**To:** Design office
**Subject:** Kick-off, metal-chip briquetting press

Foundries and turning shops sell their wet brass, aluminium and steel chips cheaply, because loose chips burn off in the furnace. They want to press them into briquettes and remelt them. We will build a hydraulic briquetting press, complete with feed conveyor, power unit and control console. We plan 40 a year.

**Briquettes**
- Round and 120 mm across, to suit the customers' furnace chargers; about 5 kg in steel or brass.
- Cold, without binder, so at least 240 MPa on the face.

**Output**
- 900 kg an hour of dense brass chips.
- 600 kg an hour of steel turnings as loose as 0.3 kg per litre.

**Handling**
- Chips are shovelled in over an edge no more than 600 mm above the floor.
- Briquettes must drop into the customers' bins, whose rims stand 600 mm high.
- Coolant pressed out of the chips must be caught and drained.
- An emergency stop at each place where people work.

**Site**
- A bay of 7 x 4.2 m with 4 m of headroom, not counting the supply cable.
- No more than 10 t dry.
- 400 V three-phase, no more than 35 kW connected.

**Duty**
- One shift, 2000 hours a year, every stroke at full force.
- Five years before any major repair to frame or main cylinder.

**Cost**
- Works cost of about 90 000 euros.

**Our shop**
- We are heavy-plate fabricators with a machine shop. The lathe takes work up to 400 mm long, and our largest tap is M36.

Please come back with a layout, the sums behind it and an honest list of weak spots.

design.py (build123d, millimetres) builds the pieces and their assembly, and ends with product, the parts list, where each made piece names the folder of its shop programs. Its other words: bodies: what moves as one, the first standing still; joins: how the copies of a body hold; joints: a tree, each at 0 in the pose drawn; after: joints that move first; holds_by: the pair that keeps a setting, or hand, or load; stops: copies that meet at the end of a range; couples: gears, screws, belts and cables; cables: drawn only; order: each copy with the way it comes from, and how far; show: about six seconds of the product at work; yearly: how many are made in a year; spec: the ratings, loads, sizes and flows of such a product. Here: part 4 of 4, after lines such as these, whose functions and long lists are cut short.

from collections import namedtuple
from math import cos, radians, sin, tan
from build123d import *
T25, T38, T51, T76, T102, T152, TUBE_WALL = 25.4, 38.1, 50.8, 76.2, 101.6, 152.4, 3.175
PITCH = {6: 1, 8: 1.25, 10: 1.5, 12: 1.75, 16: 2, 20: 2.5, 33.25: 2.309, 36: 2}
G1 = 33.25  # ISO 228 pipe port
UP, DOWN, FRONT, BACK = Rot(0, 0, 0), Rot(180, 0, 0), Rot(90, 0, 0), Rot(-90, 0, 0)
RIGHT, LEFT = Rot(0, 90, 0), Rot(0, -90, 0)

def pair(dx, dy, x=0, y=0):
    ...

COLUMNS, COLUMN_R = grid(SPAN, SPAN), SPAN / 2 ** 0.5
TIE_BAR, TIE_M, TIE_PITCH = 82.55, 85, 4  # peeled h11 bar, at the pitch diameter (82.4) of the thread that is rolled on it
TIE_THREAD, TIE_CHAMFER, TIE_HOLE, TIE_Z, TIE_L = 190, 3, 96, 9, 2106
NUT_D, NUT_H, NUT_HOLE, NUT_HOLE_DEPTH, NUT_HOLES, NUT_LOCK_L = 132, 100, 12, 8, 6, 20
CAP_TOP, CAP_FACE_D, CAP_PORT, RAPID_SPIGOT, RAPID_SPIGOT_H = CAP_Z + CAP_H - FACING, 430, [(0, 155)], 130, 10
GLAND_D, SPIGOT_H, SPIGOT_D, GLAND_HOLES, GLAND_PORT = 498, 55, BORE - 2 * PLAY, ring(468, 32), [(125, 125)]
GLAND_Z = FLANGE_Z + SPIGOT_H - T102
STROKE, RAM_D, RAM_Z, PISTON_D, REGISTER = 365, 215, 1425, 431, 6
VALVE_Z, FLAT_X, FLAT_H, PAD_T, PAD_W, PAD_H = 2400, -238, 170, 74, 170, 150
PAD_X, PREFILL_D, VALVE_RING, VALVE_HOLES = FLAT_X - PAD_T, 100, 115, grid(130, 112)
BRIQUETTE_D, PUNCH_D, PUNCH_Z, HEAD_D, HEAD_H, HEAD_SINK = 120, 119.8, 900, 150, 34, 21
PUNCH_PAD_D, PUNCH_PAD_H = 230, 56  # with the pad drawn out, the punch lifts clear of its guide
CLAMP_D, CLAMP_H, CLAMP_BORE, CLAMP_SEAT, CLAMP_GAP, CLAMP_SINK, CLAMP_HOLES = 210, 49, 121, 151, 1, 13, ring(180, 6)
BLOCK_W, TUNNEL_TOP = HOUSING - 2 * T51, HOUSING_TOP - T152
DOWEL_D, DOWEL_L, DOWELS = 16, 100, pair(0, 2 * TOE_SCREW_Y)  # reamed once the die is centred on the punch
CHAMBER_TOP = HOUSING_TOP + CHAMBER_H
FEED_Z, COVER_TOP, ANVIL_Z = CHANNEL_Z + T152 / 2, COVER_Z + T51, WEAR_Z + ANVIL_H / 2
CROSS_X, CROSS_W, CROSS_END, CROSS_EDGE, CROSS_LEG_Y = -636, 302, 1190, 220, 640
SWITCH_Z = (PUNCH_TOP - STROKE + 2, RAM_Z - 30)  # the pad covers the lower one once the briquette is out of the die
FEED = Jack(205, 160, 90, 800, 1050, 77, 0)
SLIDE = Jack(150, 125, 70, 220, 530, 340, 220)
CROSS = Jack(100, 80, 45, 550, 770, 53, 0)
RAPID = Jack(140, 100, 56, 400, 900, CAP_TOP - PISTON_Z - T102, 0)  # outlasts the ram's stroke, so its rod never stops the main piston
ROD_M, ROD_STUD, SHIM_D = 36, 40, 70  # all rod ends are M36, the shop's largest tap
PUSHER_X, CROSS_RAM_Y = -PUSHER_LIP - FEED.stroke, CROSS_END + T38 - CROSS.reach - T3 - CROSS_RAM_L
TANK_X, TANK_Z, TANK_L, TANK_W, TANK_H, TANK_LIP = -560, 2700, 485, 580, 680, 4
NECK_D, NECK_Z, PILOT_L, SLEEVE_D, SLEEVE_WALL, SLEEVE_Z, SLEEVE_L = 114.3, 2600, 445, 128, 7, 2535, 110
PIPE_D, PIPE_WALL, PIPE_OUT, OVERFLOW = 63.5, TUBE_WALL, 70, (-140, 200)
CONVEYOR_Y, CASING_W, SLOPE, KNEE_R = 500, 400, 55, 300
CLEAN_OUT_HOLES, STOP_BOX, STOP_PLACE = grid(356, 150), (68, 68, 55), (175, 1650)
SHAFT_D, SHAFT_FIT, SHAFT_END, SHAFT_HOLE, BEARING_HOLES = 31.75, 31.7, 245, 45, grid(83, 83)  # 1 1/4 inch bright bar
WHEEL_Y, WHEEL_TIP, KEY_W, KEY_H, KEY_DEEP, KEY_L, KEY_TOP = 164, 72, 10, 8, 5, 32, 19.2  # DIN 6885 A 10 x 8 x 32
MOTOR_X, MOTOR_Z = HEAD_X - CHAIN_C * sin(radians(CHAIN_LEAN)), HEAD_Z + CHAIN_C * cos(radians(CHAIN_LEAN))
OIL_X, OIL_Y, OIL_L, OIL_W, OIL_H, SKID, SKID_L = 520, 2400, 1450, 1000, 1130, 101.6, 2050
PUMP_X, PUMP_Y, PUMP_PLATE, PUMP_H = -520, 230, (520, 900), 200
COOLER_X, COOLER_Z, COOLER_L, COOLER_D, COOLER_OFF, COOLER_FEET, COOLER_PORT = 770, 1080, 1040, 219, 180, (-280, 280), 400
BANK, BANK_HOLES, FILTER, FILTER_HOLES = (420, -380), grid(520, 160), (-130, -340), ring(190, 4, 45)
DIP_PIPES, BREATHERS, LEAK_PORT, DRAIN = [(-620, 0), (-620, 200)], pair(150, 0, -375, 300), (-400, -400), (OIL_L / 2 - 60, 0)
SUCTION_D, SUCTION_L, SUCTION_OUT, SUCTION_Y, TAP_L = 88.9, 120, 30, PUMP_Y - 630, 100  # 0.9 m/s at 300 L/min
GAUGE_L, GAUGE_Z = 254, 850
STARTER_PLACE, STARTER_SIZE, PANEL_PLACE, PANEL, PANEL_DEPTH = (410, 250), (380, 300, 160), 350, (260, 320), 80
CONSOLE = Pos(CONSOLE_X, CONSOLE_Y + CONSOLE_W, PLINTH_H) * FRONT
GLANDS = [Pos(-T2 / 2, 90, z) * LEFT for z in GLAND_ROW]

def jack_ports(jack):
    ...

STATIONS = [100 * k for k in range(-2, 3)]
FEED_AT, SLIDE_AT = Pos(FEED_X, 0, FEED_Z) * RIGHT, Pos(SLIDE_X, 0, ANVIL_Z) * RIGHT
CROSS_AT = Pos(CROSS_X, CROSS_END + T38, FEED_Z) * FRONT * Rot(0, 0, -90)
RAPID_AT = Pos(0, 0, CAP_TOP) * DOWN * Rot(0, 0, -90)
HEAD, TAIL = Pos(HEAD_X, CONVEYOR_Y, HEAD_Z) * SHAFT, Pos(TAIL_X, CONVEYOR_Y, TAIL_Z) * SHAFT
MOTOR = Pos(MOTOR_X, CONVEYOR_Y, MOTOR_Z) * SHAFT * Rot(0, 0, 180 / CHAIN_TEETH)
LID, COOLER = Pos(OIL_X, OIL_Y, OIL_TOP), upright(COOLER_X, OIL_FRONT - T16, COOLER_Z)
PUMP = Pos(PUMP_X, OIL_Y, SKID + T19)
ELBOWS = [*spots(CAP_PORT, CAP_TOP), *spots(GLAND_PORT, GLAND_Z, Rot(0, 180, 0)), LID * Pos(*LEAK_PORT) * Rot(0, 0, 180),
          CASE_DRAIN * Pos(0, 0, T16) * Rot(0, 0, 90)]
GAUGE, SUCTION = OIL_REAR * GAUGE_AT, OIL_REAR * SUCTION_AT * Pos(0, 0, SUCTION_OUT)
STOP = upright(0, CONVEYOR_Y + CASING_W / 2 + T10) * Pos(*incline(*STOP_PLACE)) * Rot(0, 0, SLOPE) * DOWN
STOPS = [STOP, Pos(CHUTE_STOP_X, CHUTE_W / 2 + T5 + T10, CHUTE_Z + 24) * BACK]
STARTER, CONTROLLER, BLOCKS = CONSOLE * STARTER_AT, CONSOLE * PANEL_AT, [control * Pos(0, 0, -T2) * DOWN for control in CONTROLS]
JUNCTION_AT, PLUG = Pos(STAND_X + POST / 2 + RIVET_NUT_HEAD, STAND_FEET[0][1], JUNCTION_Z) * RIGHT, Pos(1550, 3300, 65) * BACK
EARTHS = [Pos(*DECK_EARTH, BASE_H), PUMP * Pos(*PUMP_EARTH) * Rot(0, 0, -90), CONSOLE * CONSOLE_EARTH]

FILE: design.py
# The product

BLUE, GREY, CREAM = "#34367f paint", "#cbcace paint", "#e6dfcf paint"
S235, S355, C45, CRMO, WEAR, O1 = ("mild steel S235", "structural steel S355", "steel C45", "alloy steel 42CrMo4",
                                   "wear steel 450 HB", "tool steel O1")


def made(material, finish, names, **more):
    return {name: {"folder": name.lower().replace(" ", "_").replace("-", "_"), "material": material, "finish": finish, **more}
            for name in names.split(", ")}


def standard(size, names, finish="blackened steel"):
    return {name: {"bought": size, "finish": finish} for name in names.split(", ")}

def bought(name, finish, material, kg, *threads, **more):
    return {"bought": name, "finish": finish, "material": material, "grams": 1000 * kg, "threads": list(threads), **more}


def thread(male, d, pitch, start, end):
    start, end = [(0, 0, p) if isinstance(p, (int, float)) else p for p in (start, end)]
    return {"male": male, "d": d, "pitch": pitch, "from": start, "to": end}


def cylinder(name, jack, mount, finish, kg):
    label = f"hydraulic cylinder {jack.bore}/{jack.rod} x {jack.stroke}, {mount}, rod end M36 x 2, 250 bar"
    return {f"{name} cylinder": bought(label, finish, "steel", 0.65 * kg),
            f"{name} rod": bought(label, "chrome", "steel, hard chromed", 0.35 * kg, thread(True, ROD_M, 2, jack.reach, jack.reach + ROD_STUD))}


def control(head, contacts, label, finish, kg):
    return {head: bought(label, finish, "PA6", 0.04, thread(True, 22, 1.5, -1, -14)),
            contacts: bought(label, "grey plastic", "PA6", kg, thread(False, 22, 1.5, 0, 14))}


def each(name, *numbers):
    """Copies 1 to n, or from one number to another."""
    first, last = numbers if len(numbers) == 2 else (1, *numbers)
    return [f"{name}-{k}" for k in range(first, last + 1)]


def listed(copies):
    return copies.split(", ") if isinstance(copies, str) else copies


def weld(these, those):
    return [[a, b, "weld"] for a in listed(these) for b in listed(those)]


def weld_pairs(these, those):
    return [[a, b, "weld"] for a, b in zip(these, those)]


PX, NX, PY, NY, PZ, NZ = (1, 0, 0), (-1, 0, 0), (0, 1, 0), (0, -1, 0), (0, 0, 1), (0, 0, -1)


def step(copies, way=None, travel=300, **more):
    return {"put": listed(copies), **({"from": way, "travel": travel} if way else {}), **more}


def one_by_one(copies, ways, travel=300):
    return [step([copy], way, travel) for copy, way in zip(listed(copies), ways)]


def group(name, *steps):
    return {"group": name, "steps": list(steps)}


def line(d, finish, *stops):
    """A hose or cable through (point, heading) pairs."""
    return {"d": d, "finish": finish, "through": [["frame", tuple(p), tuple(way)] for p, way in stops]}


def mouth(place, out=0, leaving=True):
    return (place * Pos(0, 0, out)).position, place.z_axis.direction * (1 if leaving else -1)


def port(at, jack, k):
    return mouth(at * jack_ports(jack)[k], 40, False)


def to_bus(k, *stops):
    """A switch's lead, on to the field bus box at station k of the valve bank."""
    return line(8, WIRE, *stops, ((140, 1800, 1300), (0, 1, 1)), ((220, 2170, 1330), (0.4, 1, -0.2)), ((550, 2260, 1330), PX),
                mouth(LID * Pos(*BANK) * Pos(STATIONS[k], 110, 190) * BACK, 0, False))


def end_switches(at, jack):
    return mouth(at * Pos(jack.outer / 2, 0, -180) * RIGHT)


def earth(k, *stops):
    return line(7, "green plastic", *stops, mouth(EARTHS[k] * Pos(24, 0, 3.75) * RIGHT, 0, False))


def bank(station, k):
    return mouth(LID * Pos(*BANK) * Pos(STATIONS[station], -60, (40, 85)[k]) * FRONT, 30)


def elbow(k, leaving=False):
    return mouth(ELBOWS[k] * Pos(0, 0, 31) * BACK, 50, leaving)


def to_feeder(station, k, lane):
    """Out over the cooler, down, and along behind the lower beam."""
    x = OIL_X + BANK[0] + STATIONS[station]
    return [bank(station, k), ((x, 1450 - 45 * k, 1150), (0, -0.3, -1)), ((x - 330, 1150 - 45 * k, 480), (-1, -1, -1)),
            ((0, 450 + 40 * lane, 215), NX), ((-480, 450 + 40 * lane, 215), NX)]


def through(k, outward=True):
    return [mouth(CONSOLE * GLANDS[k], z, outward) for z in ((-30, 60) if outward else (60, -30))]


# Hoses and cables are drawn without their end fittings, clamps and ties
HOSE, WIRE, CLEAR_HOSE = "black rubber", "black rubber", "white plastic"
HOSES = [
    line(36, HOSE, bank(0, 1), ((740, 1500, 1700), (-0.2, -1, 1)), ((200, 600, 2900), (-0.3, -0.5, 1)), port(RAPID_AT, RAPID, 0)),
    line(36, HOSE, bank(0, 0), ((690, 1450, 1600), (-0.2, -1, 0.8)), ((150, 650, 2450), (-0.3, -0.6, 1)), port(RAPID_AT, RAPID, 1)),
    line(40, HOSE, bank(1, 1), ((840, 1450, 1650), (-0.2, -1, 0.8)), ((250, 750, 2350), (-0.4, -0.7, 1)), elbow(0)),
    line(40, HOSE, elbow(1, True), ((160, 600, 1380), (0.1, 1, -0.05)), ((200, 1400, 1320), (0, 1, -0.07)), elbow(2)),
    line(18, HOSE, bank(1, 0), ((780, 1300, 1330), (-0.5, -1, 0)), ((-200, 520, 1420), (-1, -0.3, 0.1)), ((-520, 200, 1750), (0, -0.6, 1)), ((-600, 0, 2230), (-1, 0, 0.1)),
         ((-900, 0, 2290), (-1, 0, 0.5)), ((TANK_X - PILOT_L, 0, VALVE_Z - 30), (0.4, 0, 1))),
    line(36, HOSE, *to_feeder(2, 0, 0), ((-590, 280, 215), NY), ((-560, 80, 225), (0.2, -1, 0.3)), port(SLIDE_AT, SLIDE, 1)),
    line(36, HOSE, *to_feeder(2, 1, 1), ((-900, 280, 215), (-0.4, -1, 0)), ((-945, 80, 225), (0, -1, 0.3)), port(SLIDE_AT, SLIDE, 0)),
    line(36, HOSE, *to_feeder(3, 0, 2), ((-1100, 250, 230), (-0.6, -1, 0.1)), ((-1290, 10, 420), (-0.2, -0.2, 1)), port(FEED_AT, FEED, 1)),
    line(36, HOSE, *to_feeder(3, 1, 3), ((-1200, 250, 230), (-0.6, -1, 0.1)), ((-1600, 0, 560), (-1, 0, 0.4)), ((-2140, 0, 600), NX), port(FEED_AT, FEED, 0)),
    line(30, HOSE, bank(4, 0), ((1140, 1450, 1150), NZ), ((400, 1400, 400), NX), ((-500, 1300, 480), (-1, 0, 0.3)), port(CROSS_AT, CROSS, 1)),
    line(30, HOSE, bank(4, 1), ((1140, 1400, 1150), NZ), ((400, 1500, 400), NX), ((-560, 1680, 600), (-0.6, 1, 0.1)), port(CROSS_AT, CROSS, 0)),
    line(70, CLEAR_HOSE, ((TANK_X + OVERFLOW[0], OVERFLOW[1], TANK_Z - PIPE_OUT), NZ), ((-560, 215, 2150), (0.4, 0, -1)), ((-520, 215, 1820), NZ),
         ((-480, 700, 1690), PY), ((-200, 1700, 1600), (0.2, 1, 0)), mouth(LID * Pos(*DIP_PIPES[0]), PIPE_OUT, False)),
    line(100, HOSE, mouth(SUCTION, TAP_L), mouth(PUMP * Pos(125, SUCTION_Y, PUMP_H) * RIGHT, 20, False)),
    line(30, HOSE, mouth(PUMP * Pos(0, SUCTION_Y, PUMP_H + 130), 40), ((-400, 2100, 1100), PZ), ((-330, 2520, 1350), (0.5, 1, 0.1)), elbow(3)),
    line(45, HOSE, mouth(PUMP * Pos(0, PUMP_Y - 770, PUMP_H) * FRONT, 40), ((-330, 1620, 900), PZ), ((100, 1880, 1480), (1, 0.3, 0)),
         ((560, 1930, 1400), (1, 0.5, -0.5)), mouth(LID * Pos(*BANK) * Pos(-250, 0, 65) * LEFT, 30, False)),
    line(45, HOSE, mouth(LID * Pos(*BANK) * Pos(250, 0, 65) * RIGHT, 30), ((1320, 1880, 1380), NY), mouth(COOLER * Pos(COOLER_PORT, 0, COOLER_OFF) * BACK, 150, False)),
    line(45, HOSE, mouth(COOLER * Pos(-COOLER_PORT, 0, COOLER_OFF) * BACK, 150), mouth(LID * Pos(*FILTER, 90) * FRONT, 100, False)),
]
CABLES = [
    line(28, WIRE, mouth(PLUG * DOWN), ((1560, 2750, 20), NY), *through(0, False), ((2050, 2400, 300), (0, -1, 0.5)), mouth(BLOCKS[2] * Pos(0, 18), 70, False)),
    line(28, WIRE, mouth(BLOCKS[2] * Pos(0, -18), 70), ((1900, 2300, 850), PY), mouth(STARTER * Pos(190, 0, 80) * RIGHT, 0, False)),
    line(28, WIRE, mouth(STARTER * Pos(-190, 60, 80) * LEFT), *through(1), ((1450, 2950, 20), (-0.4, 1, 0)), ((0, 3050, 20), NX),
         ((-280, 2750, 500), (0, -0.5, 1)), mouth(PUMP * Pos(95, PUMP_Y - 120, PUMP_H + 240) * RIGHT, 0, False)),
    line(24, WIRE, mouth(STARTER * Pos(-190, 120, 80) * LEFT), *through(2), ((1550, 1700, 15), NY), ((700, 1150, 15), NX), ((CROSS_X, 930, 15), NX), ((-1100, 1050, 15), NX),
         ((-1450, 900, 260), (-0.4, -1, 0.6)), ((-1560, 500, 600), (0, -0.3, 1)), mouth(JUNCTION_AT * Pos(65, 0, 80) * RIGHT, 0, False)),
    line(14, WIRE, mouth(JUNCTION_AT * Pos(0, 40, 80) * BACK), ((-1500, 760, 1450), PZ), ((-1400, 760, 2250), PZ), ((-1200, 470, 2540), PX),
         mouth(Pos(MOTOR_X + 95, CONVEYOR_Y - 20, MOTOR_Z + 50), 0, False)),
    line(24, WIRE, mouth(CONTROLLER * Pos(0, -100) * DOWN, PANEL_DEPTH), ((2000, 2260, 350), NZ), *through(3), ((1600, 2000, 20), NY), ((1350, 1950, 600), (-0.2, 0, 1)),
         ((1290, 2100, 1400), (-0.3, 0.3, 1)), mouth(LID * Pos(*BANK) * Pos(STATIONS[4], 110, 190) * BACK, 0, False)),
    *[to_bus(k, mouth(Pos(-PUNCH_PAD_D / 2 - 5, 0, z) * LEFT, 85), ((-250, 150, 990), (0.3, 1, -0.3)), ((0, 900, 400 + 20 * k), (0.5, 1, 0)))
      for k, z in enumerate(SWITCH_Z)],
    to_bus(2, end_switches(SLIDE_AT, SLIDE), ((-650, 180, 245), PY), ((-500, 480, 260), (1, 1, 0)), ((0, 900, 380), (0.5, 1, 0))),
    to_bus(3, end_switches(FEED_AT, FEED), ((-1380, 60, 300), (0.3, 1, -1)), ((-1000, 480, 270), PX), ((-450, 520, 270), PX), ((0, 900, 360), (0.5, 1, 0))),
    to_bus(4, end_switches(CROSS_AT, CROSS), ((-400, 1450, 560), PX)),
    line(8, WIRE, mouth(GAUGE * Pos(GAUGE_L / 2 + 20, 0, 14) * RIGHT), ((900, 2915, 1270), PZ), ((1100, 2600, 1280), NY),
         mouth(LID * Pos(*BANK) * Pos(STATIONS[3], 110, 190) * BACK, 0, False)),
    line(8, WIRE, mouth(STOP * Pos(0, STOP_BOX[1] / 2, 25) * BACK), ((-2150, 730, 620), (1, -0.3, 0)), ((-1850, 560, 900), (1, -0.5, 1)),
         ((-1560, 420, 1120), (0.3, -1, 0.5)),
         mouth(JUNCTION_AT * Pos(65, -25, 110) * RIGHT, 0, False)),
    # The chute's emergency stop; its cable is sheathed, as bins are moved there
    line(24, WIRE, mouth(STOPS[1] * Pos(0, STOP_BOX[1] / 2, 25) * BACK), ((1380, 500, 15), PY), ((1680, 1700, 15), PY), *through(4, False),
         mouth(STARTER * Pos(-120, 150, 80) * BACK, 0, False)),
    earth(0, mouth(JUNCTION_AT * Pos(65, 25, 40) * RIGHT), ((-1520, 400, 600), NZ), ((-1310, 470, 230), NZ)),
    earth(1, mouth(PUMP * Pos(95, PUMP_Y - 180, PUMP_H + 240) * RIGHT), ((-275, 2320, 300), NZ)),
    earth(2, mouth(STARTER * Pos(120, 150, 40) * BACK)),
    line(10, WIRE, mouth(BLOCKS[0], 48), mouth(CONTROLLER * Pos(60, -100) * DOWN, PANEL_DEPTH, False)),
    line(10, WIRE, mouth(BLOCKS[1], 48), mouth(STARTER * Pos(190, 100, 80) * RIGHT, 0, False)),
    line(14, WIRE, mouth(STARTER * Pos(190, -80, 120) * RIGHT), mouth(CONTROLLER * Pos(0, 100) * DOWN, PANEL_DEPTH, False)),
]

UCF, CHAIN_WHEEL = "four-bolt flange ball bearing, 206-20 insert, bore 31.75", "sprocket 16B-1, 15 teeth, bore 31.75, keyway 10"
BELT = "hinged steel belt, pitch 63.5, 300 wide, 114 pitches, with cleats, side wings and roller side chains"
GEARMOTOR, M40 = "helical gearmotor with brake 400 V 0.55 kW, 25 rpm, shaft 31.75", "cable gland M40 x 1.5 with locknut"
PIPE_THREAD = thread(True, G1, PITCH[G1], 0, -12)
SIDES, HEAD_SIDES, SIDE_PLATES = each("Casing side", 2), each("Head side", 2), "Front side plate-1, Rear side plate-1"
FEED_WALLS = "Feed front wall-1, Feed left wall-1, Feed right wall-1, Cross wall-1, Cross wall-2, Cross end-1"
HOPPER = [f"Hopper {wall}-1" for wall in ("front", "right", "rear", "left")]
CONSOLE_SIDES = "Console near side-1, Console far side-1"
CLINCHED = {"Gear plate-1": each("Clinch nut", 3), "Console desk-1": each("Clinch nut", 4, 7), "Console front-1": each("Clinch nut", 8, 11),
            "Tail plate-1": each("Clinch nut", 12, 15)}
OIL_WALLS, GIRDERS = "Oil tank wall-1, Oil tank rear wall-1", each("Bed girder", 4)
PUNCH_SET = ["Punch-1", "Punch head-1", "Punch screw-1", "Punch collar-1"]
NEAR_FAR, DESK_UP = [NY, PY], CONTROLLER.z_axis.direction
TROUGH_WAYS = {k: [(0, y, 0), (200, 0, 0), (0, 0, 400)] for k, y in ((3, 100), (4, -100))}

product = {
    "name": "Hydraulic chip briquetting press with conveyor",
    "yearly": 40,

    "pieces": {
        **made(S235, BLUE, "Base floor, Base side, Base end, Base rib, Base deck, Lifting hook, Foot plate, Bed skirt, Crown skirt, Tank post, "
               "Post plate, Tank pad, Prefill floor, Prefill wall, Prefill lid, Prefill neck, Overflow pipe, Side tie, Side leg, "
               "Feed rib, Cross leg, Feed cover, Switch post, Chute floor, Chute side, Chute leg, Chute bar, Casing side, Head side, "
               "Trough floor, Incline floor, Head hood, Casing foot, Tray flare, Tray cheek, Tail plate, Tail cover, Incline rib, "
               "Joint rib, Head rib, Top track, Carrying track, Return track, Knee track, Stand post, Stand brace, Stand tie, "
               "Motor saddle, Motor shim, Take-up lug, Port boss, Skid, Oil tank floor, Oil tank wall, Oil tank lid, Dip pipe, Hatch, Pump plate, "
               "Tail door, Stop pad, Wing cover, Oil tank rear wall, Suction pipe, Chute cover, Cover pad, Pan trough, Pan end, "
               "Pan strap"),
        **made(S355, BLUE, "Bed plate, Bed core, Bed girder, Bed bottom, Crown bottom, Crown top, Crown seat, Crown web, Barrel flange, Gland, "
               "Die block, Housing cheek, Tunnel wall, Housing foot, Housing gusset, Front side plate, Rear side plate, "
               "Feed floor, Feed left wall, Cross wall, Cross end"),
        **made(WEAR, BLUE, "Feed front wall, Feed right wall, Feed roof"), **made(CRMO, BLUE, "Punch pad"),
        **made(S355, GREY, "Barrel, Barrel cap, Valve pad"),
        **made(S355, "steel", "Piston, Cross ram hood"),
        **made(S235, GREY, "Hopper flange, Hopper front, Hopper right, Hopper rear, Hopper left, Hopper ramp, Guard face, Guard back, Guard rim, Guard spacer"),
        **made(S235, CREAM, "Console back, Console desk, Console near side, Console far side, Console front, Console door, Gear plate"),
        **made(S235, "black paint", "Plinth"),
        **made(C45, BLUE, "Column collar, Punch collar, Chamber block, Trunnion cap"),
        **made(C45, "chrome", "Column"), **made(CRMO, "chrome", "Ram"),
        **made(C45, "steel", "Belt sprocket"),
        **made(CRMO, BLUE, "Tie rod", threads=[thread(True, TIE_M, TIE_PITCH, z, z + TIE_THREAD) for z in (0, TIE_L - TIE_THREAD)]),
        **made(C45, BLUE, "Column nut", threads=[thread(False, TIE_M, TIE_PITCH, 0, NUT_H)]),
        **made(O1, "steel", "Punch, Die, Anvil"),
        **made(CRMO, "steel", "Punch head, Head shaft, Tail shaft"),
        **made(WEAR, "steel", "Wear plate, Feed liner, Feed pusher, Cross ram block, Rod shim"),
        **made("phosphor bronze", "bronze", "Gland bush, Guide sleeve"),
        # Socket screws are class 12.9, hexagon screws 8.8; rod ends, and all screws in what moves or turns, get thread lock
        **standard("ISO4017 M12x25", "Foot screw, Tank screw, Switch post screw, Hopper screw, Lid screw, Cooler screw", BLUE),
        **standard("ISO4017 M16x45", "Cap screw, Cross cylinder screw, Pump screw", BLUE),
        **standard("ISO4762 M20x55", "Rapid screw", BLUE), **standard("ISO4762 M20x130", "Valve screw", BLUE),
        **standard("ISO4017 M12x30", "Gearmotor screw", BLUE),
        **standard("ISO4017 M6x12", "Door screw, Module screw, Earth screw, Stop screw, Chute screw, Pan screw", "zinc steel"),
        **standard("ISO4017 M6x25", "Junction box screw", "zinc steel"), **standard("CLINCH M6", "Clinch nut", "zinc steel"),
        "Rivet nut": bought("blind rivet nut M6, flat head, sheet 3-5.5, steel", "zinc steel", "steel", 0.005, thread(False, 6, 1, -10, -16.5)),
        "Earth lug": bought("tubular crimp lug 16 mm2, hole 6.4", "tin", "copper, tinned", 0.005),
        **standard("ISO4017 M10x100", "Take-up screw"), **standard("ISO4017 M10x30", "Bearing screw", BLUE),
        **standard("ISO4017 M8x110", "Guard screw"), **standard("ISO4032 M10", "Take-up nut, Bearing nut"),
        **standard("ISO4762 M20x130", "Flange screw", BLUE), **standard("ISO2338 16x100", "Housing dowel", "bright steel"),
        **standard("ISO4762 M20x110", "Housing screw", BLUE), **standard("ISO4762 M16x70", "Gland screw, Cover screw", BLUE),
        **standard("ISO4762 M20x130", "Piston screw"), **standard("ISO4762 M20x45", "Punch screw"),
        **standard("ISO4762 M20x260", "Chamber screw"), **standard("ISO4762 M16x300", "Feed box screw"),
        **standard("ISO4762 M12x110", "Collar screw"), **standard("ISO10642 M10x55", "Wear plate screw"),
        **standard("ISO10642 M10x30", "Liner screw, Guide screw"), **standard("ISO4026 M6x5", "Bearing set screw"),
        **standard("ISO4026 M8x12", "Belt sprocket screw, Chain sprocket screw"), **standard("ISO4032 M12", "Gauge nut"),
        "Nut set screw": bought("set screw M10 x 20 with brass tip", "blackened steel", "steel", 0.01, thread(True, 10, PITCH[10], 0, -NUT_LOCK_L)),
        "Tail bearing bolt": bought("cup head bolt with short square neck ISO 8678 M10 x 30, class 8.8", BLUE, "steel", 0.03,
                                    thread(True, 10, PITCH[10], -5, -30)),
        **{f"{name} O-ring": {"bought": f"ORING {size}", "material": "rubber NBR", "finish": "black rubber"} for name, size in
           dict(Gland="421x7", Bush="242x5", Ram="180x5", Rapid="150x5", Valve="105x5", Hatch="310x5").items()},
        "Rod seal": bought("hydraulic rod seal 215 x 235 x 14, polyurethane u-cup", "blue plastic", "TPU", 0.11),
        "Wiper": bought("wiper ring 215 x 227 x 7, NBR", "black rubber", "rubber NBR", 0.04),
        "Piston seal": bought("hydraulic piston seal 432 x 407 x 12, polyurethane", "blue plastic", "TPU", 0.25),

        "Wear band": bought("guide tape 20 x 1.5, bronze-filled PTFE, cut to length", "brown plastic", "PTFE", 0.09, flexible=True),
        **cylinder("Rapid", RAPID, "front flange with spigot, gland sealed against full pressure from both sides, load-holding valve", GREY, 85),
        **cylinder("Feed", FEED, "trunnions, end switches", GREY, 190),
        **cylinder("Anvil", SLIDE, "trunnions, end switches", GREY, 80), **cylinder("Cross", CROSS, "front flange, end switches", GREY, 40),
        "Elbow": bought("adjustable hydraulic elbow G1, 250 bar", "zinc steel", "steel", 0.45, thread(True, G1, PITCH[G1], 0, -18)),
        "Breather": bought("tank breather filter G1", "black plastic", "PA6", 0.15, PIPE_THREAD),
        "Drain plug": bought("hexagon plug G1 with sealing ring", "zinc steel", "steel", 0.2, PIPE_THREAD),
        "Grease nipple": bought("cone grease nipple M10 x 1", "zinc steel", "steel", 0.005, thread(True, 10, 1, 0, -5.5)),
        "Prefill valve": bought("pilot-operated prefill valve DN100, 315 bar", BLUE, "cast steel", 75),
        "Neck sleeve": bought("oil suction hose 114 bore x 110, NBR", BLUE, "rubber NBR", 0.4),
        "Hose clip": bought("heavy-duty hose clip 122 to 130 x 20", BLUE, "steel", 0.15),
        "Suction valve": bought("ball valve DN80, steel, weld end and hose tail, with lever", BLUE, "steel", 6),
        "Level gauge": bought("oil level gauge 254 with thermometer and low-level contact 24 V, sealed M12 hollow bolts", "black plastic", "aluminium", 0.5,
                              *[thread(True, 12, PITCH[12], (x, 0, 0), (x, 0, -20)) for x, _ in pair(GAUGE_L, 0)]),
        "Valve bank": bought("hydraulic valve bank: five ISO 4401-07 solenoid valves 24 V, switched reliefs 215 and 60 bar, decompression valve, "
                             "reducing valve 100 bar for the feed, throttles, pilot check valves, pressure sensor, field bus box", BLUE, "steel", 100),
        "Return filter": bought("tank-top return filter 400 L/min", BLUE, "aluminium", 9),
        "Oil cooler": bought("shell-and-tube oil cooler 219 x 1040", BLUE, "steel", 70),
        "Pump set": bought("motor pump set: IEC 200L motor 400 V 30 kW, constant-power piston pump 300 to 70 L/min, 215 bar", BLUE, "cast iron", 400),
        "Bearing housing": bought(UCF, BLUE, "cast iron", 1),
        "Bearing ring": bought(UCF, "bright steel", "bearing steel 100Cr6", 0.15, thread(False, 6, 1, (19.85, 0, 35), (SHAFT_D / 2, 0, 35))),
        "Key": bought("parallel key DIN6885 A 10 x 8 x 32, steel C45", "bright steel", C45, 0.01),
        "Belt": bought(BELT, "grey steel", "steel", 85), "Side chain": bought(BELT, "steel", "steel", 12),
        "Chain": bought("roller chain 16B-1, 50 links", "steel", "steel", 3.5),
        "Chain sprocket": bought(CHAIN_WHEEL, "steel", C45, 2, thread(False, 8, PITCH[8], (39, 0, 20), (KEY_TOP, 0, 20))),
        "Gearmotor": bought(GEARMOTOR, "#9a9cb8 paint", "aluminium", 24), "Gearmotor shaft": bought(GEARMOTOR, "steel", "steel", 0.8),
        "Junction box": bought("terminal box 160 x 130 x 80, IP65", BLUE, "steel", 1.2),
        "Proximity switch": bought("inductive proximity switch M18 x 1, 24 V, range 8 mm", "nickel", "brass", 0.07, thread(True, 18, 1, 0, 75)),
        "Switch nut": bought("thin nut M18 x 1", "nickel", "brass", 0.005, thread(False, 18, 1, 0, 4)),
        "Starter": bought("star-delta motor starter 400 V 30 kW with fuses, overload relays, conveyor contactor and earth terminal", "grey plastic", "PC V0", 12),
        # The controller meters each charge (5 kg, aluminium 2 kg) by the conveyor's running time; steel turnings, too bulky for the chamber, go into
        # the die in two halves. It allows 215 bar only with the anvil home and pusher forward, ejects at 60 bar and reverses at the
        # lower switch. A cycle takes 17 s, or 26 s with two halves; it starts no more than 180 briquettes an hour. Any emergency
        # stop, or low oil, drops both motors
        "Controller": bought("programmable controller with touch screen and 24 V supply", "dark grey plastic", "PC V0", 3),
        **control("Start button", "Start contacts", "push button 22 mm, 1 NO", "green plastic", 0.05),
        **control("Emergency stop", "Stop contacts", "emergency stop button 22 mm, 40 mm head, 2 NC", "red plastic", 0.05),
        "Boxed emergency stop": bought("boxed emergency stop with fixing lugs, 40 mm head, 2 NC", "red plastic", "PC V0", 0.25),
        **control("Isolator", "Isolator contacts", "main switch 400 V 80 A, 3-pole, for a 22 mm hole", "red plastic", 0.35),
        "Cable gland": bought(M40, "black plastic", "PA6", 0.06, thread(True, 40, 1.5, 0, -15)),
        "Gland nut": bought(M40, "black plastic", "PA6", 0.01, thread(False, 40, 1.5, 0, 9.5)),
        "Mains plug": bought("CEE plug 400 V 125 A, 3P+N+E", "red plastic", "PA6", 1.5),
    },
    "bodies": {
        "frame": ["Base floor-1"],
        "ram": ["Ram-1", "Piston-1", "Piston seal-1", "Ram O-ring-1", "Rapid rod-1", *PUNCH_SET, "Punch pad-1",
                *each("Wear band", 2), *each("Piston screw", 6), *each("Collar screw", 6)],
        "anvil": ["Anvil-1", "Anvil rod-1"],
        "pusher": ["Feed pusher-1", "Feed rod-1", "Rod shim-1"],
        "cross ram": ["Cross ram hood-1", "Cross rod-1", "Rod shim-2", *each("Cross ram block", 2)],
        "motor shaft": ["Gearmotor shaft-1", "Chain sprocket-2", "Chain sprocket screw-2"],
        "head shaft": ["Head shaft-1", "Chain sprocket-1", "Chain sprocket screw-1", *each("Key", 3), *each("Belt sprocket", 2),
                       *each("Belt sprocket screw", 2), *each("Bearing ring", 2), *each("Bearing set screw", 2)],
        "tail shaft": ["Tail shaft-1", *each("Key", 4, 5), *each("Belt sprocket", 3, 4), *each("Belt sprocket screw", 3, 4),
                       *each("Bearing ring", 3, 4), *each("Bearing set screw", 3, 4)],
    },
    # All welds are MAG, with 35 mm fillets along the bed's girders, ground smooth in the notches. Those from girders to core, from webs
    # to seats and from flange to barrel fill their bevels and go right through; bed, crown and barrel are stress-relieved. The other
    # welds of crown and side plates are bevelled and go through too, but these edges are drawn and cut square
    "joins": [
        *weld(["Base floor-1", *each("Base side", 2)], [*each("Base end", 2), *each("Base rib", 3)]),
        *weld("Base floor-1", [*each("Base side", 2), *each("Bed skirt", 2)]), *weld("Base deck-1", [*each("Base side", 2), *each("Base end", 2)]),
        *weld("Base side-1", each("Lifting hook", 2)), *weld("Base side-2", each("Lifting hook", 3, 4)),
        *weld(GIRDERS, "Bed plate-1, Bed core-1, Bed bottom-1"),
        *weld("Bed plate-1", each("Bed skirt", 2)), *weld("Bed skirt-1", "Bed skirt-2"),
        *weld("Crown bottom-1, Crown top-1", [*each("Crown seat", 4), *each("Crown web", 4), *each("Crown skirt", 2)]),
        *weld_pairs(2 * each("Crown web", 4), [f"Crown seat-{k}" for k in (1, 3, 4, 2, 3, 4, 2, 1)]),
        *weld("Crown skirt-1", "Crown skirt-2"), *weld_pairs(each("Crown skirt", 2), each("Tank post", 2)),
        *weld_pairs(each("Tank post", 2), each("Post plate", 2)),
        *weld("Barrel-1", "Barrel cap-1, Barrel flange-1"), ["Gland bush-1", "Gland-1", "press"],
        *[[dowel, "Bed plate-1", "press"] for dowel in each("Housing dowel", 2)],
        *[["Neck sleeve-1", end, "press"] for end in ("Prefill valve-1", "Prefill neck-1")],
        *[[clip, "Neck sleeve-1", "clamp"] for clip in each("Hose clip", 2)],
        *weld("Prefill floor-1", [*each("Prefill wall", 2), *each("Tank pad", 2), "Prefill neck-1", "Overflow pipe-1"]),
        *weld("Prefill lid-1", each("Prefill wall", 2)), *weld("Prefill wall-1", "Prefill wall-2"),
        *weld("Die block-1", [*each("Housing cheek", 2), *each("Tunnel wall", 2)]),
        *weld_pairs(each("Housing cheek", 2), each("Tunnel wall", 2)), *weld_pairs(each("Housing cheek", 2), each("Housing foot", 2)),
        *weld_pairs(2 * each("Housing cheek", 2), each("Housing gusset", 4)), *weld_pairs(2 * each("Housing foot", 2), each("Housing gusset", 4)),
        *weld_pairs(listed(SIDE_PLATES), each("Housing cheek", 2)), *weld(SIDE_PLATES, "Side tie-1"),
        *weld_pairs(listed(SIDE_PLATES), each("Side leg", 2)), *weld_pairs(each("Side leg", 2), each("Foot plate", 2)),
        *weld("Feed floor-1", FEED_WALLS + ", Cross leg-1"), *weld("Cross leg-1", "Foot plate-3"), *weld("Feed front wall-1", each("Feed rib", 2)),
        *weld_pairs(each("Cross wall", 2), ["Feed left wall-1", "Feed right wall-1"]), *weld("Cross end-1", each("Cross wall", 2)),
        *weld("Cross ram hood-1", each("Cross ram block", 2)),
        *weld("Hopper flange-1", HOPPER), *weld_pairs(HOPPER, HOPPER[1:] + HOPPER[:1]),
        *weld("Hopper ramp-1", "Hopper front-1, Hopper rear-1, Hopper left-1"),
        *weld(each("Chute side", 2), "Chute floor-1, Foot plate-6"), *weld(each("Chute leg", 2), "Chute floor-1, Chute bar-1"),
        *weld("Chute side-1", each("Cover pad", 2)), *weld("Chute side-2", [*each("Cover pad", 3, 4), "Stop pad-2"]),
        *weld("Pan trough-1", [*each("Pan end", 2), "Port boss-4", "Pan strap-1"]),
        *weld(SIDES, ["Trough floor-1", "Incline floor-1", "Tail plate-1", *each("Casing foot", 2)]),
        *weld(HEAD_SIDES, "Incline floor-1, Head hood-1, Motor saddle-1"), *weld("Trough floor-1", "Incline floor-1, Port boss-2"),
        *weld("Casing side-2", "Stop pad-1"),
        *[join for name in ("Head side", "Tray flare", "Tray cheek", "Incline rib", "Joint rib", "Top track", "Carrying track",
                            "Return track", "Knee track", "Wing cover", "Take-up lug") for join in weld_pairs(SIDES, each(name, 2))],
        *weld_pairs(HEAD_SIDES, each("Head rib", 2)), *weld(each("Tray flare", 2), "Tail plate-1, Tail cover-1"),
        *weld_pairs(each("Tray flare", 2), each("Tray cheek", 2)),
        *weld("Incline floor-1", [*each("Stand post", 2), *each("Stand brace", 2)]), *weld("Stand tie-1", each("Stand post", 2)),
        *weld_pairs(each("Stand post", 2), each("Stand brace", 2)), *weld_pairs(each("Stand post", 2), each("Foot plate", 4, 5)),
        *weld("Guard face-1", "Guard rim-1"), *weld("Guard back-1", each("Guard spacer", 2)),
        *weld(each("Skid", 2), "Oil tank floor-1, Pump plate-1"), *weld(OIL_WALLS, "Oil tank floor-1, Oil tank lid-1"),
        *weld("Oil tank wall-1", ["Oil tank rear wall-1", *each("Tank pad", 3, 4)]), *weld("Oil tank lid-1", each("Dip pipe", 2)),
        *weld_pairs(["Oil tank floor-1", "Dip pipe-2"], ["Port boss-1", "Port boss-3"]), *weld("Suction pipe-1", "Oil tank rear wall-1, Suction valve-1"),
        *weld("Console back-1", "Console desk-1, Console front-1, Gear plate-1, Plinth-1, Plinth-2"), *weld("Plinth-1", "Plinth-2"),
        *weld(each("Plinth", 2), each("Foot plate", 7, 8)),
        *weld(CONSOLE_SIDES, "Console back-1, Console desk-1, Console front-1"),
        *[[clinch, sheet, "press"] for sheet, nuts in CLINCHED.items() for clinch in nuts],
        *[[insert, "Stand post-1", "crimp"] for insert in each("Rivet nut", 2)],
    ],
    "joints": [
        {"name": "ram", "type": "slide", "on": "frame", "moves": "ram", "at": [0, 0, RAM_Z], "axis": NZ, "range": [0, STROKE],
         "after": {"anvil": SLIDE.stroke}, "holds_by": ["Rapid rod-1", "Rapid cylinder-1"]},
        {"name": "anvil", "type": "slide", "on": "frame", "moves": "anvil", "at": [0, 0, ANVIL_Z], "axis": NX, "range": [0, SLIDE.stroke]},
        {"name": "feed", "type": "slide", "on": "frame", "moves": "pusher", "at": [PUSHER_X, 0, FEED_Z], "axis": PX, "range": [0, FEED.stroke]},
        {"name": "cross", "type": "slide", "on": "frame", "moves": "cross ram", "at": [CROSS_X, CROSS_RAM_Y, FEED_Z], "axis": NY, "range": [0, CROSS.stroke]},
        *[{"name": name, "type": "hinge", "on": "frame", "moves": f"{name} shaft", "at": axle.position, "axis": PY}
          for name, axle in dict(motor=MOTOR, head=HEAD, tail=TAIL).items()],
    ],
    "stops": [
        {"joint": "ram", "at": 0, "between": ["Rapid rod-1", "Rapid cylinder-1"]}, {"joint": "ram", "at": STROKE, "between": ["Piston-1", "Gland-1"]},
        *[{"joint": name.lower(), "at": at, "between": [f"{name} rod-1", f"{name} cylinder-1"]}
          for name, jack in dict(Anvil=SLIDE, Feed=FEED, Cross=CROSS).items() for at in (0, jack.stroke)],
    ],
    "couples": [
        {"follows": "head", "drive": "motor", "between": ["Chain sprocket-1", "Chain sprocket-2"], "belt": "Chain-1"},
        {"follows": "tail", "drive": "head", "between": ["Belt sprocket-3", "Belt sprocket-1"], "belt": "Side chain-1"},
    ],
    "cables": HOSES + CABLES,
    "order": [
        group("lower beam", step("Bed plate-1"), step("Bed core-1", NZ), *one_by_one(GIRDERS, 4 * [NZ]), step("Bed bottom-1", NZ),
              *one_by_one(each("Bed skirt", 2), NEAR_FAR, 500)),
        step("Base floor-1"), step("@lower beam", PZ), step([*each("Base end", 2), *each("Base rib", 3)], PZ), *one_by_one(each("Base side", 2), NEAR_FAR),
        step("Base deck-1", PZ, 400), step(each("Lifting hook", 2), NY), step(each("Lifting hook", 3, 4), PY),
        *one_by_one(each("Drain plug", 3, 4), [NX, PX], 30),
        *[step(copy, path=[(0, 0, -5), (0, y / 2, 0), (0, 0, 400)]) for copy, (_, y) in zip(each("Column nut", 4), COLUMNS)],
        step(each("Tie rod", 4), PZ, 400),
        *[step(copy, path=[(0, y / 3, 0), (0, 0, 400)]) for copy, (_, y) in zip(each("Nut set screw", 4), COLUMNS)],
        step("Earth lug-1", PZ), step("Earth screw-1", PZ),
        step("Wear plate-1", PZ), step(each("Wear plate screw", 4), PZ),
        group("die housing", step("Die block-1"), step(each("Tunnel wall", 2), NZ), *one_by_one(each("Housing cheek", 2), NEAR_FAR),
              *one_by_one(each("Housing foot", 2), NEAR_FAR), step(each("Housing gusset", 4), PZ), step(SIDE_PLATES, NX), step("Side tie-1", PZ, 400),
              step(each("Side leg", 2), NZ), step(each("Foot plate", 2), NZ)),
        step("@die housing", PZ, 2000), step(each("Housing screw", 8), PZ), step(each("Foot screw", 4), PZ, 40),
        step("Die-1", PZ), step("Anvil-1", PX, 600), step("Anvil cylinder-1, Anvil rod-1", NX, 1800),
        group("feed box", step("Feed floor-1"), *one_by_one(FEED_WALLS, 6 * [PZ]), step(each("Feed rib", 2), NY), step("Cross leg-1", NZ),
              step("Foot plate-3", NZ), step("Feed liner-1", PZ), step(each("Liner screw", 5), PZ)),
        step("@feed box", PZ, 900), step(each("Foot screw", 5, 6), PZ, 40),
        group("chamber", step("Chamber block-1"), step("Guide sleeve-1", PZ), step(each("Guide screw", 4), PZ), step("Grease nipple-5", PY)),
        step("@chamber", PZ), step(each("Chamber screw", 4), PZ), step(each("Feed box screw", 6), PX, 450),
        group("cross ram", step("Cross ram hood-1"), *one_by_one(each("Cross ram block", 2), NEAR_FAR)),
        step("@cross ram", PZ), step("Feed pusher-1", PZ), step("Feed roof-1", PZ), step("Feed cover-1", PZ), step(each("Cover screw", 12), PZ),
        group("cross cylinder", step("Cross cylinder-1, Cross rod-1"), step("Rod shim-2", NY)),
        group("feed cylinder", step("Feed cylinder-1, Feed rod-1"), step("Rod shim-1", PX)),
        step("@cross cylinder", PY), step(each("Cross cylinder screw", 4), PY, 60), step("@feed cylinder", NX, 900),
        *one_by_one(each("Trunnion cap", 4), 2 * NEAR_FAR, 120),
        *[step(each("Cap screw", 4 * k + 1, 4 * k + 4), way, 60) for k, way in enumerate(2 * NEAR_FAR)],
        *one_by_one(each("Grease nipple", 4), 2 * NEAR_FAR, 30),
        group("hopper", step("Hopper flange-1"), *one_by_one(HOPPER, [NY, PX, PY, NX]), step("Hopper ramp-1", PZ, 700)),
        step("@hopper", PZ), step(each("Hopper screw", 4), PZ, 26),
        group("switches", step("Switch post-1"), step(each("Proximity switch", 2), PX), step(each("Switch nut", 2), NX),
              step(each("Switch nut", 3, 4), PX)),
        step("@switches", PZ), step(each("Switch post screw", 2), PZ, 40),
        step(each("Column", 4), PZ, 1900), step(each("Column collar", 4), PZ, 700),
        group("crown", step("Crown bottom-1"), step(each("Crown seat", 4), PZ), step(each("Crown web", 4), PZ), step("Crown top-1", PZ),
              *one_by_one(each("Crown skirt", 2), NEAR_FAR, 500), step(each("Tank post", 2), NX), step(each("Post plate", 2), PZ),
              group("barrel", step("Barrel-1"), step("Barrel flange-1", NZ), step("Barrel cap-1", PZ)),
              step("@barrel", NZ, 1200), step(each("Flange screw", 8), NZ),
              group("plunger", step("Piston-1"), step("Piston seal-1", PZ), step(each("Wear band", 2), in_place="wound"),
                    step("Ram O-ring-1", NZ), step("Ram-1", NZ), step(each("Piston screw", 6), PZ)),
              step("@plunger", NZ, 700),
              group("gland", step("Gland bush-1"), step("Bush O-ring-1", NZ), step("Rod seal-1", NZ), step("Wiper-1", NZ),
                    step("Gland-1", NZ), step("Gland O-ring-1", PZ)),
              step("@gland", NZ), step(each("Gland screw", len(GLAND_HOLES)), NZ), step("Elbow-1", PZ), step("Elbow-2", NZ)),
        step("@crown", PZ, 1300), step(each("Column nut", 5, 8), PZ), step(each("Nut set screw", 5, 8), PY, 30),
        group("punch", step("Punch-1"), step("Punch head-1", PZ), step("Punch screw-1", PZ), step("Punch collar-1", NZ, 600)),
        step("@punch", path=[(0, 0, CHAMBER_TOP - PUNCH_Z + 2), (0, -700, 0)]),
        step("Punch pad-1", path=[(0, 0, -15), (0, -700, 0)], aside=dict.fromkeys(PUNCH_SET, (0, 0, -20))),
        *[step(copy, path=[(0, 0, -130), (0, 700 if y > 1 else -700, 0)]) for copy, (_, y) in zip(each("Collar screw", 6), CLAMP_HOLES)],
        *[step(copy, path=[(0, 0, 120), (0, 2 * y, 0)]) for copy, (_, y) in zip(each("Housing dowel", 2), DOWELS)],
        step("Rapid O-ring-1", PZ), step("Rapid cylinder-1, Rapid rod-1", PZ, 700), step(each("Rapid screw", 8), PZ, 60),
        group("prefill valve", step("Prefill valve-1"), step("Valve O-ring-1", PX), step("Valve pad-1", PX), step("Valve O-ring-2", PX)),
        step("@prefill valve", NX, 500), *[step(screw, path=[(-131, 0, 0), (0, 0, 3 * z)]) for screw, (_, z) in zip(each("Valve screw", 4), VALVE_HOLES)],
        step("Neck sleeve-1", PZ), *one_by_one(each("Hose clip", 2), [PZ, PZ]),

        group("prefill tank", step("Prefill floor-1"), step("Prefill neck-1, Overflow pipe-1", NZ, 700), step(each("Tank pad", 2), NZ),
              *one_by_one(each("Prefill wall", 2), [PZ, PZ], 750), step("Prefill lid-1", PZ), step("Hatch O-ring-2", PZ),
              step("Hatch-2, Breather-1, Breather-2", PZ), step(each("Lid screw", 13, 16), PZ, 40)),
        step("@prefill tank", PZ), step(each("Tank screw", 2), NZ, 60), step(each("Tank screw", 3, 4), NZ, 60),
        group("chute", step("Chute floor-1"), *one_by_one(each("Chute leg", 2), NEAR_FAR), step("Chute bar-1", NZ, 400),
              *one_by_one(each("Chute side", 2), NEAR_FAR), step("Foot plate-6", NZ),
              step(each("Cover pad", 2), NY), step([*each("Cover pad", 3, 4), "Stop pad-2"], PY),
              step("Boxed emergency stop-2", PY), step(each("Stop screw", 3, 4), PY, 30)),
        step("@chute", PX), step(each("Foot screw", 11, 12), path=[(0, 0, 40), (200, 0, 0), (0, 0, 400)]),
        step("Chute cover-1", path=[(0, 0, 200), (300, 0, 0), (0, 0, 400)]),
        *[step(each("Chute screw", k, k + 1), path=[(0, y, 0), (150, 0, 0), (0, 10 * y, 0)]) for k, y in ((1, -30), (3, 30))],
        group("conveyor", step("Trough floor-1"), step("Port boss-2", NZ), step("Incline floor-1", PZ),
              *[part for k, way in ((1, NY), (2, PY)) for part in (
                  group(f"side {k}", step(f"Casing side-{k}"), step(f"Head side-{k}", PZ),
                        step([f"{name} track-{k}" for name in ("Return", "Knee", "Carrying", "Top")] + [f"Wing cover-{k}"], NEAR_FAR[2 - k]),
                        step([f"{name}-{k}" for name in ("Incline rib", "Joint rib", "Head rib", "Take-up lug")], way)),
                  step(f"@side {k}", way))],
              step(each("Casing foot", 2), NZ), step(each("Stand post", 2), NZ), step(each("Stand brace", 2), NZ, 500), step("Stand tie-1", PX),
              step(each("Foot plate", 4, 5), NZ), step(each("Tray flare", 2), PZ), *one_by_one(each("Tray cheek", 2), NEAR_FAR),
              group("tail plate", step("Tail plate-1"), step(CLINCHED["Tail plate-1"], PX, 20)), step("@tail plate", NX),
              step("Tail cover-1", PZ), step("Head hood-1", PZ, 450), step("Motor saddle-1", PZ), step("Stop pad-1", PY),
              group("head axle", step("Head shaft-1"), step(each("Key", 2), PZ)),
              group("tail axle", step("Tail shaft-1"), step(each("Key", 4, 5), PZ)),
              *[step(each("Bearing screw", 4 * k + 1, 4 * k + 4), path=[(0, y, 0), (0, 0, -400)]) for k, y in enumerate((100, -100))],
              *[step(each("Tail bearing bolt", 4 * k + 1, 4 * k + 4), path=way) for k, way in enumerate(TROUGH_WAYS.values())],
              step(each("Belt sprocket", 2), NZ), step("@head axle", PY, 600),
              step(each("Belt sprocket screw", 2), path=[(0, 0, 60), (150, 0, 0), (0, 0, -400)]),
              *[step(f"Belt sprocket-{k}", path=way) for k, way in TROUGH_WAYS.items()], step("@tail axle", PY, 600),
              *[step(f"Belt sprocket screw-{k}", path=[(0, 0, 60), *way]) for k, way in TROUGH_WAYS.items()],
              *[step(f"Bearing housing-{k + 1}, Bearing ring-{k + 1}", way, 120) for k, way in enumerate(2 * NEAR_FAR)],
              *[step(each("Bearing nut", 4 * k + 1, 4 * k + 4), way, 50) for k, way in enumerate(2 * NEAR_FAR)],
              step(each("Bearing set screw", 4), PZ, 15), step("Belt-1, Side chain-1, Side chain-2", in_place="threaded"),
              *[group(f"take-up {k}", step(f"Take-up screw-{k}"), step(f"Take-up nut-{k}", NX, 80)) for k in (1, 2)],
              step("@take-up 1", PX, 80), step("@take-up 2", PX, 80),
              step("Motor shim-1", PZ), step("Gearmotor-1, Gearmotor shaft-1", PZ), *one_by_one(each("Gearmotor screw", 4), 4 * [PZ], 31), step("Key-3", PZ, 30),
              group("guard back", step("Guard back-1"), step(each("Guard spacer", 2), NY)), step("@guard back", PY),
              step(each("Chain sprocket", 2), PY, 60), step("Chain sprocket screw-1", PZ, 30), step("Chain sprocket screw-2", MOTOR.x_axis.direction, 30),
              step("Chain-1", in_place="threaded"),
              group("guard", step("Guard face-1"), step("Guard rim-1", NY)),
              step("@guard", PY), step(each("Guard screw", 2), PY),
              step(each("Rivet nut", 2), PX, 20), step("Junction box-1", NY), step(each("Junction box screw", 2), PX, 26),
              step("Boxed emergency stop-1", PY), step(each("Stop screw", 2), PY, 30), step("Drain plug-2", NZ, 30),
              step("Tail door-1", NX), step(each("Door screw", 5, 8), NX, 30)),
        step("@conveyor", NX, 3000), step(each("Foot screw", 7, 10), PZ, 40),
        group("pan", step("Pan trough-1"), *one_by_one(each("Pan end", 2), [NX, PX]), step("Port boss-4", PY), step("Drain plug-5", PY, 30),
              step("Pan strap-1", NY)),
        step("@pan", PY), step(each("Pan screw", 2), PZ, 30),
        group("power unit", step("Oil tank floor-1"), step(each("Skid", 2), NZ), step("Pump plate-1", PZ), *one_by_one(OIL_WALLS, [PZ, PZ], 1200),
              step("Suction pipe-1", NX), step("Suction valve-1", NX),
              step(each("Tank pad", 3, 4), NY), step("Oil tank lid-1", PZ), step(each("Dip pipe", 2), PZ, 1200), step("Port boss-1", NZ),
              step("Port boss-3", PZ), step("Elbow-4", PZ),
              step("Level gauge-1", PY), *[step(copy, path=[(0, -300, 0), (0, 0, 600)]) for copy in each("Gauge nut", 2)],
              step("Drain plug-1", NZ), step("Earth lug-2", PZ), step("Earth screw-2", PZ), step("Hatch O-ring-1", PZ),
              step("Hatch-1, Valve bank-1, Return filter-1, Breather-3, Breather-4, Elbow-3", PZ, 500), step(each("Lid screw", 12), PZ, 40),
              step("Oil cooler-1", NY), step(each("Cooler screw", 4), NY, 26), step("Pump set-1", NX, 600), step(each("Pump screw", 4), PZ, 50)),
        step("@power unit", PY),

        group("console", *[group(name, step(sheet), step(nuts, way, 20))
                           for name, way, (sheet, nuts) in zip(("gear", "desk", "front"), (NX, -DESK_UP, NX), CLINCHED.items())],
              step("Console back-1"), step("@gear", PX, 500), *one_by_one(each("Plinth", 2), [NZ, NZ]),
              *one_by_one(each("Foot plate", 7, 8), NEAR_FAR),
              *one_by_one(CONSOLE_SIDES, NEAR_FAR), step("@front", PX), step("@desk", PZ, 400), step("Earth lug-3", PX, 30), step("Earth screw-3", PX, 30),
              step("Starter-1", PX, 500), step(each("Module screw", 2), PX, 30), step("Isolator-1", NY, 50),
              step("Controller-1, Start button-1, Emergency stop-1", DESK_UP, 100), step(each("Module screw", 3, 6), DESK_UP, 30),
              step("Start contacts-1, Stop contacts-1", path=[-30 * DESK_UP, (0, 0, -450), (500, 0, 0)]),
              step("Isolator contacts-1", path=[(0, 100, 0), (200, 0, 0), (0, 0, -300), (500, 0, 0)]), step(each("Cable gland", 5), NX, 50),
              step(each("Gland nut", 5), path=[(250, 0, 0), (0, 0, 60), (500, 0, 0)]), step("Console door-1", PX), step(each("Door screw", 4), PX, 30)),
        step("@console", PX), step("Mains plug-1", PZ),
    ],
    "show": [
        {"move": {"motor": 360, "cross": CROSS.stroke}, "seconds": 1},
        {"move": {"motor": 720, "feed": FEED.stroke}, "seconds": 1},
        {"move": {"ram": STROKE - 100}, "seconds": 1.2},
        {"move": {"anvil": SLIDE.stroke}, "seconds": 0.5},
        {"move": {"ram": STROKE}, "seconds": 0.5},
        {"move": {"ram": 0}, "seconds": 1},
        {"move": {"anvil": 0, "feed": 0}, "seconds": 0.8},
        {"move": {"cross": 0}, "seconds": 0.5},
    ],
    "spec": {
        "size": [None, None, 3400], "grams": 8150000, "volts": 400, "watts": 30550,
        "mates": [["Barrel cap-1", "G1"], ["Gland-1", "G1"]],
        "loads": [{"in": "Barrel-1", "bar": 215}, {"on": "Anvil-1", "newtons": 3150000, "way": NZ, "at": [0, 0, TUNNEL_TOP]},
                  {"joint": "feed", "newtons": 201000}, {"joint": "head", "newton_metres": 210}],
        "work": [{"drive": "motor", "by": "motor", "out": "head", "travel": 360, "newtons": 100000, "rated": 210000}],
        "flows": [{"of": "hydraulic oil", "bar": 215, "in": [*CAP_PORT[0], CAP_TOP + 20], "out": [FLAT_X, 0, VALVE_Z], "bore": 20},
                  {"of": "air and leak oil", "bar": 0.2, "in": [*GLAND_PORT[0], GLAND_Z + T102 - 10], "out": (ELBOWS[1] * Pos(0, 0, 20)).position, "bore": 20}],
    },
}
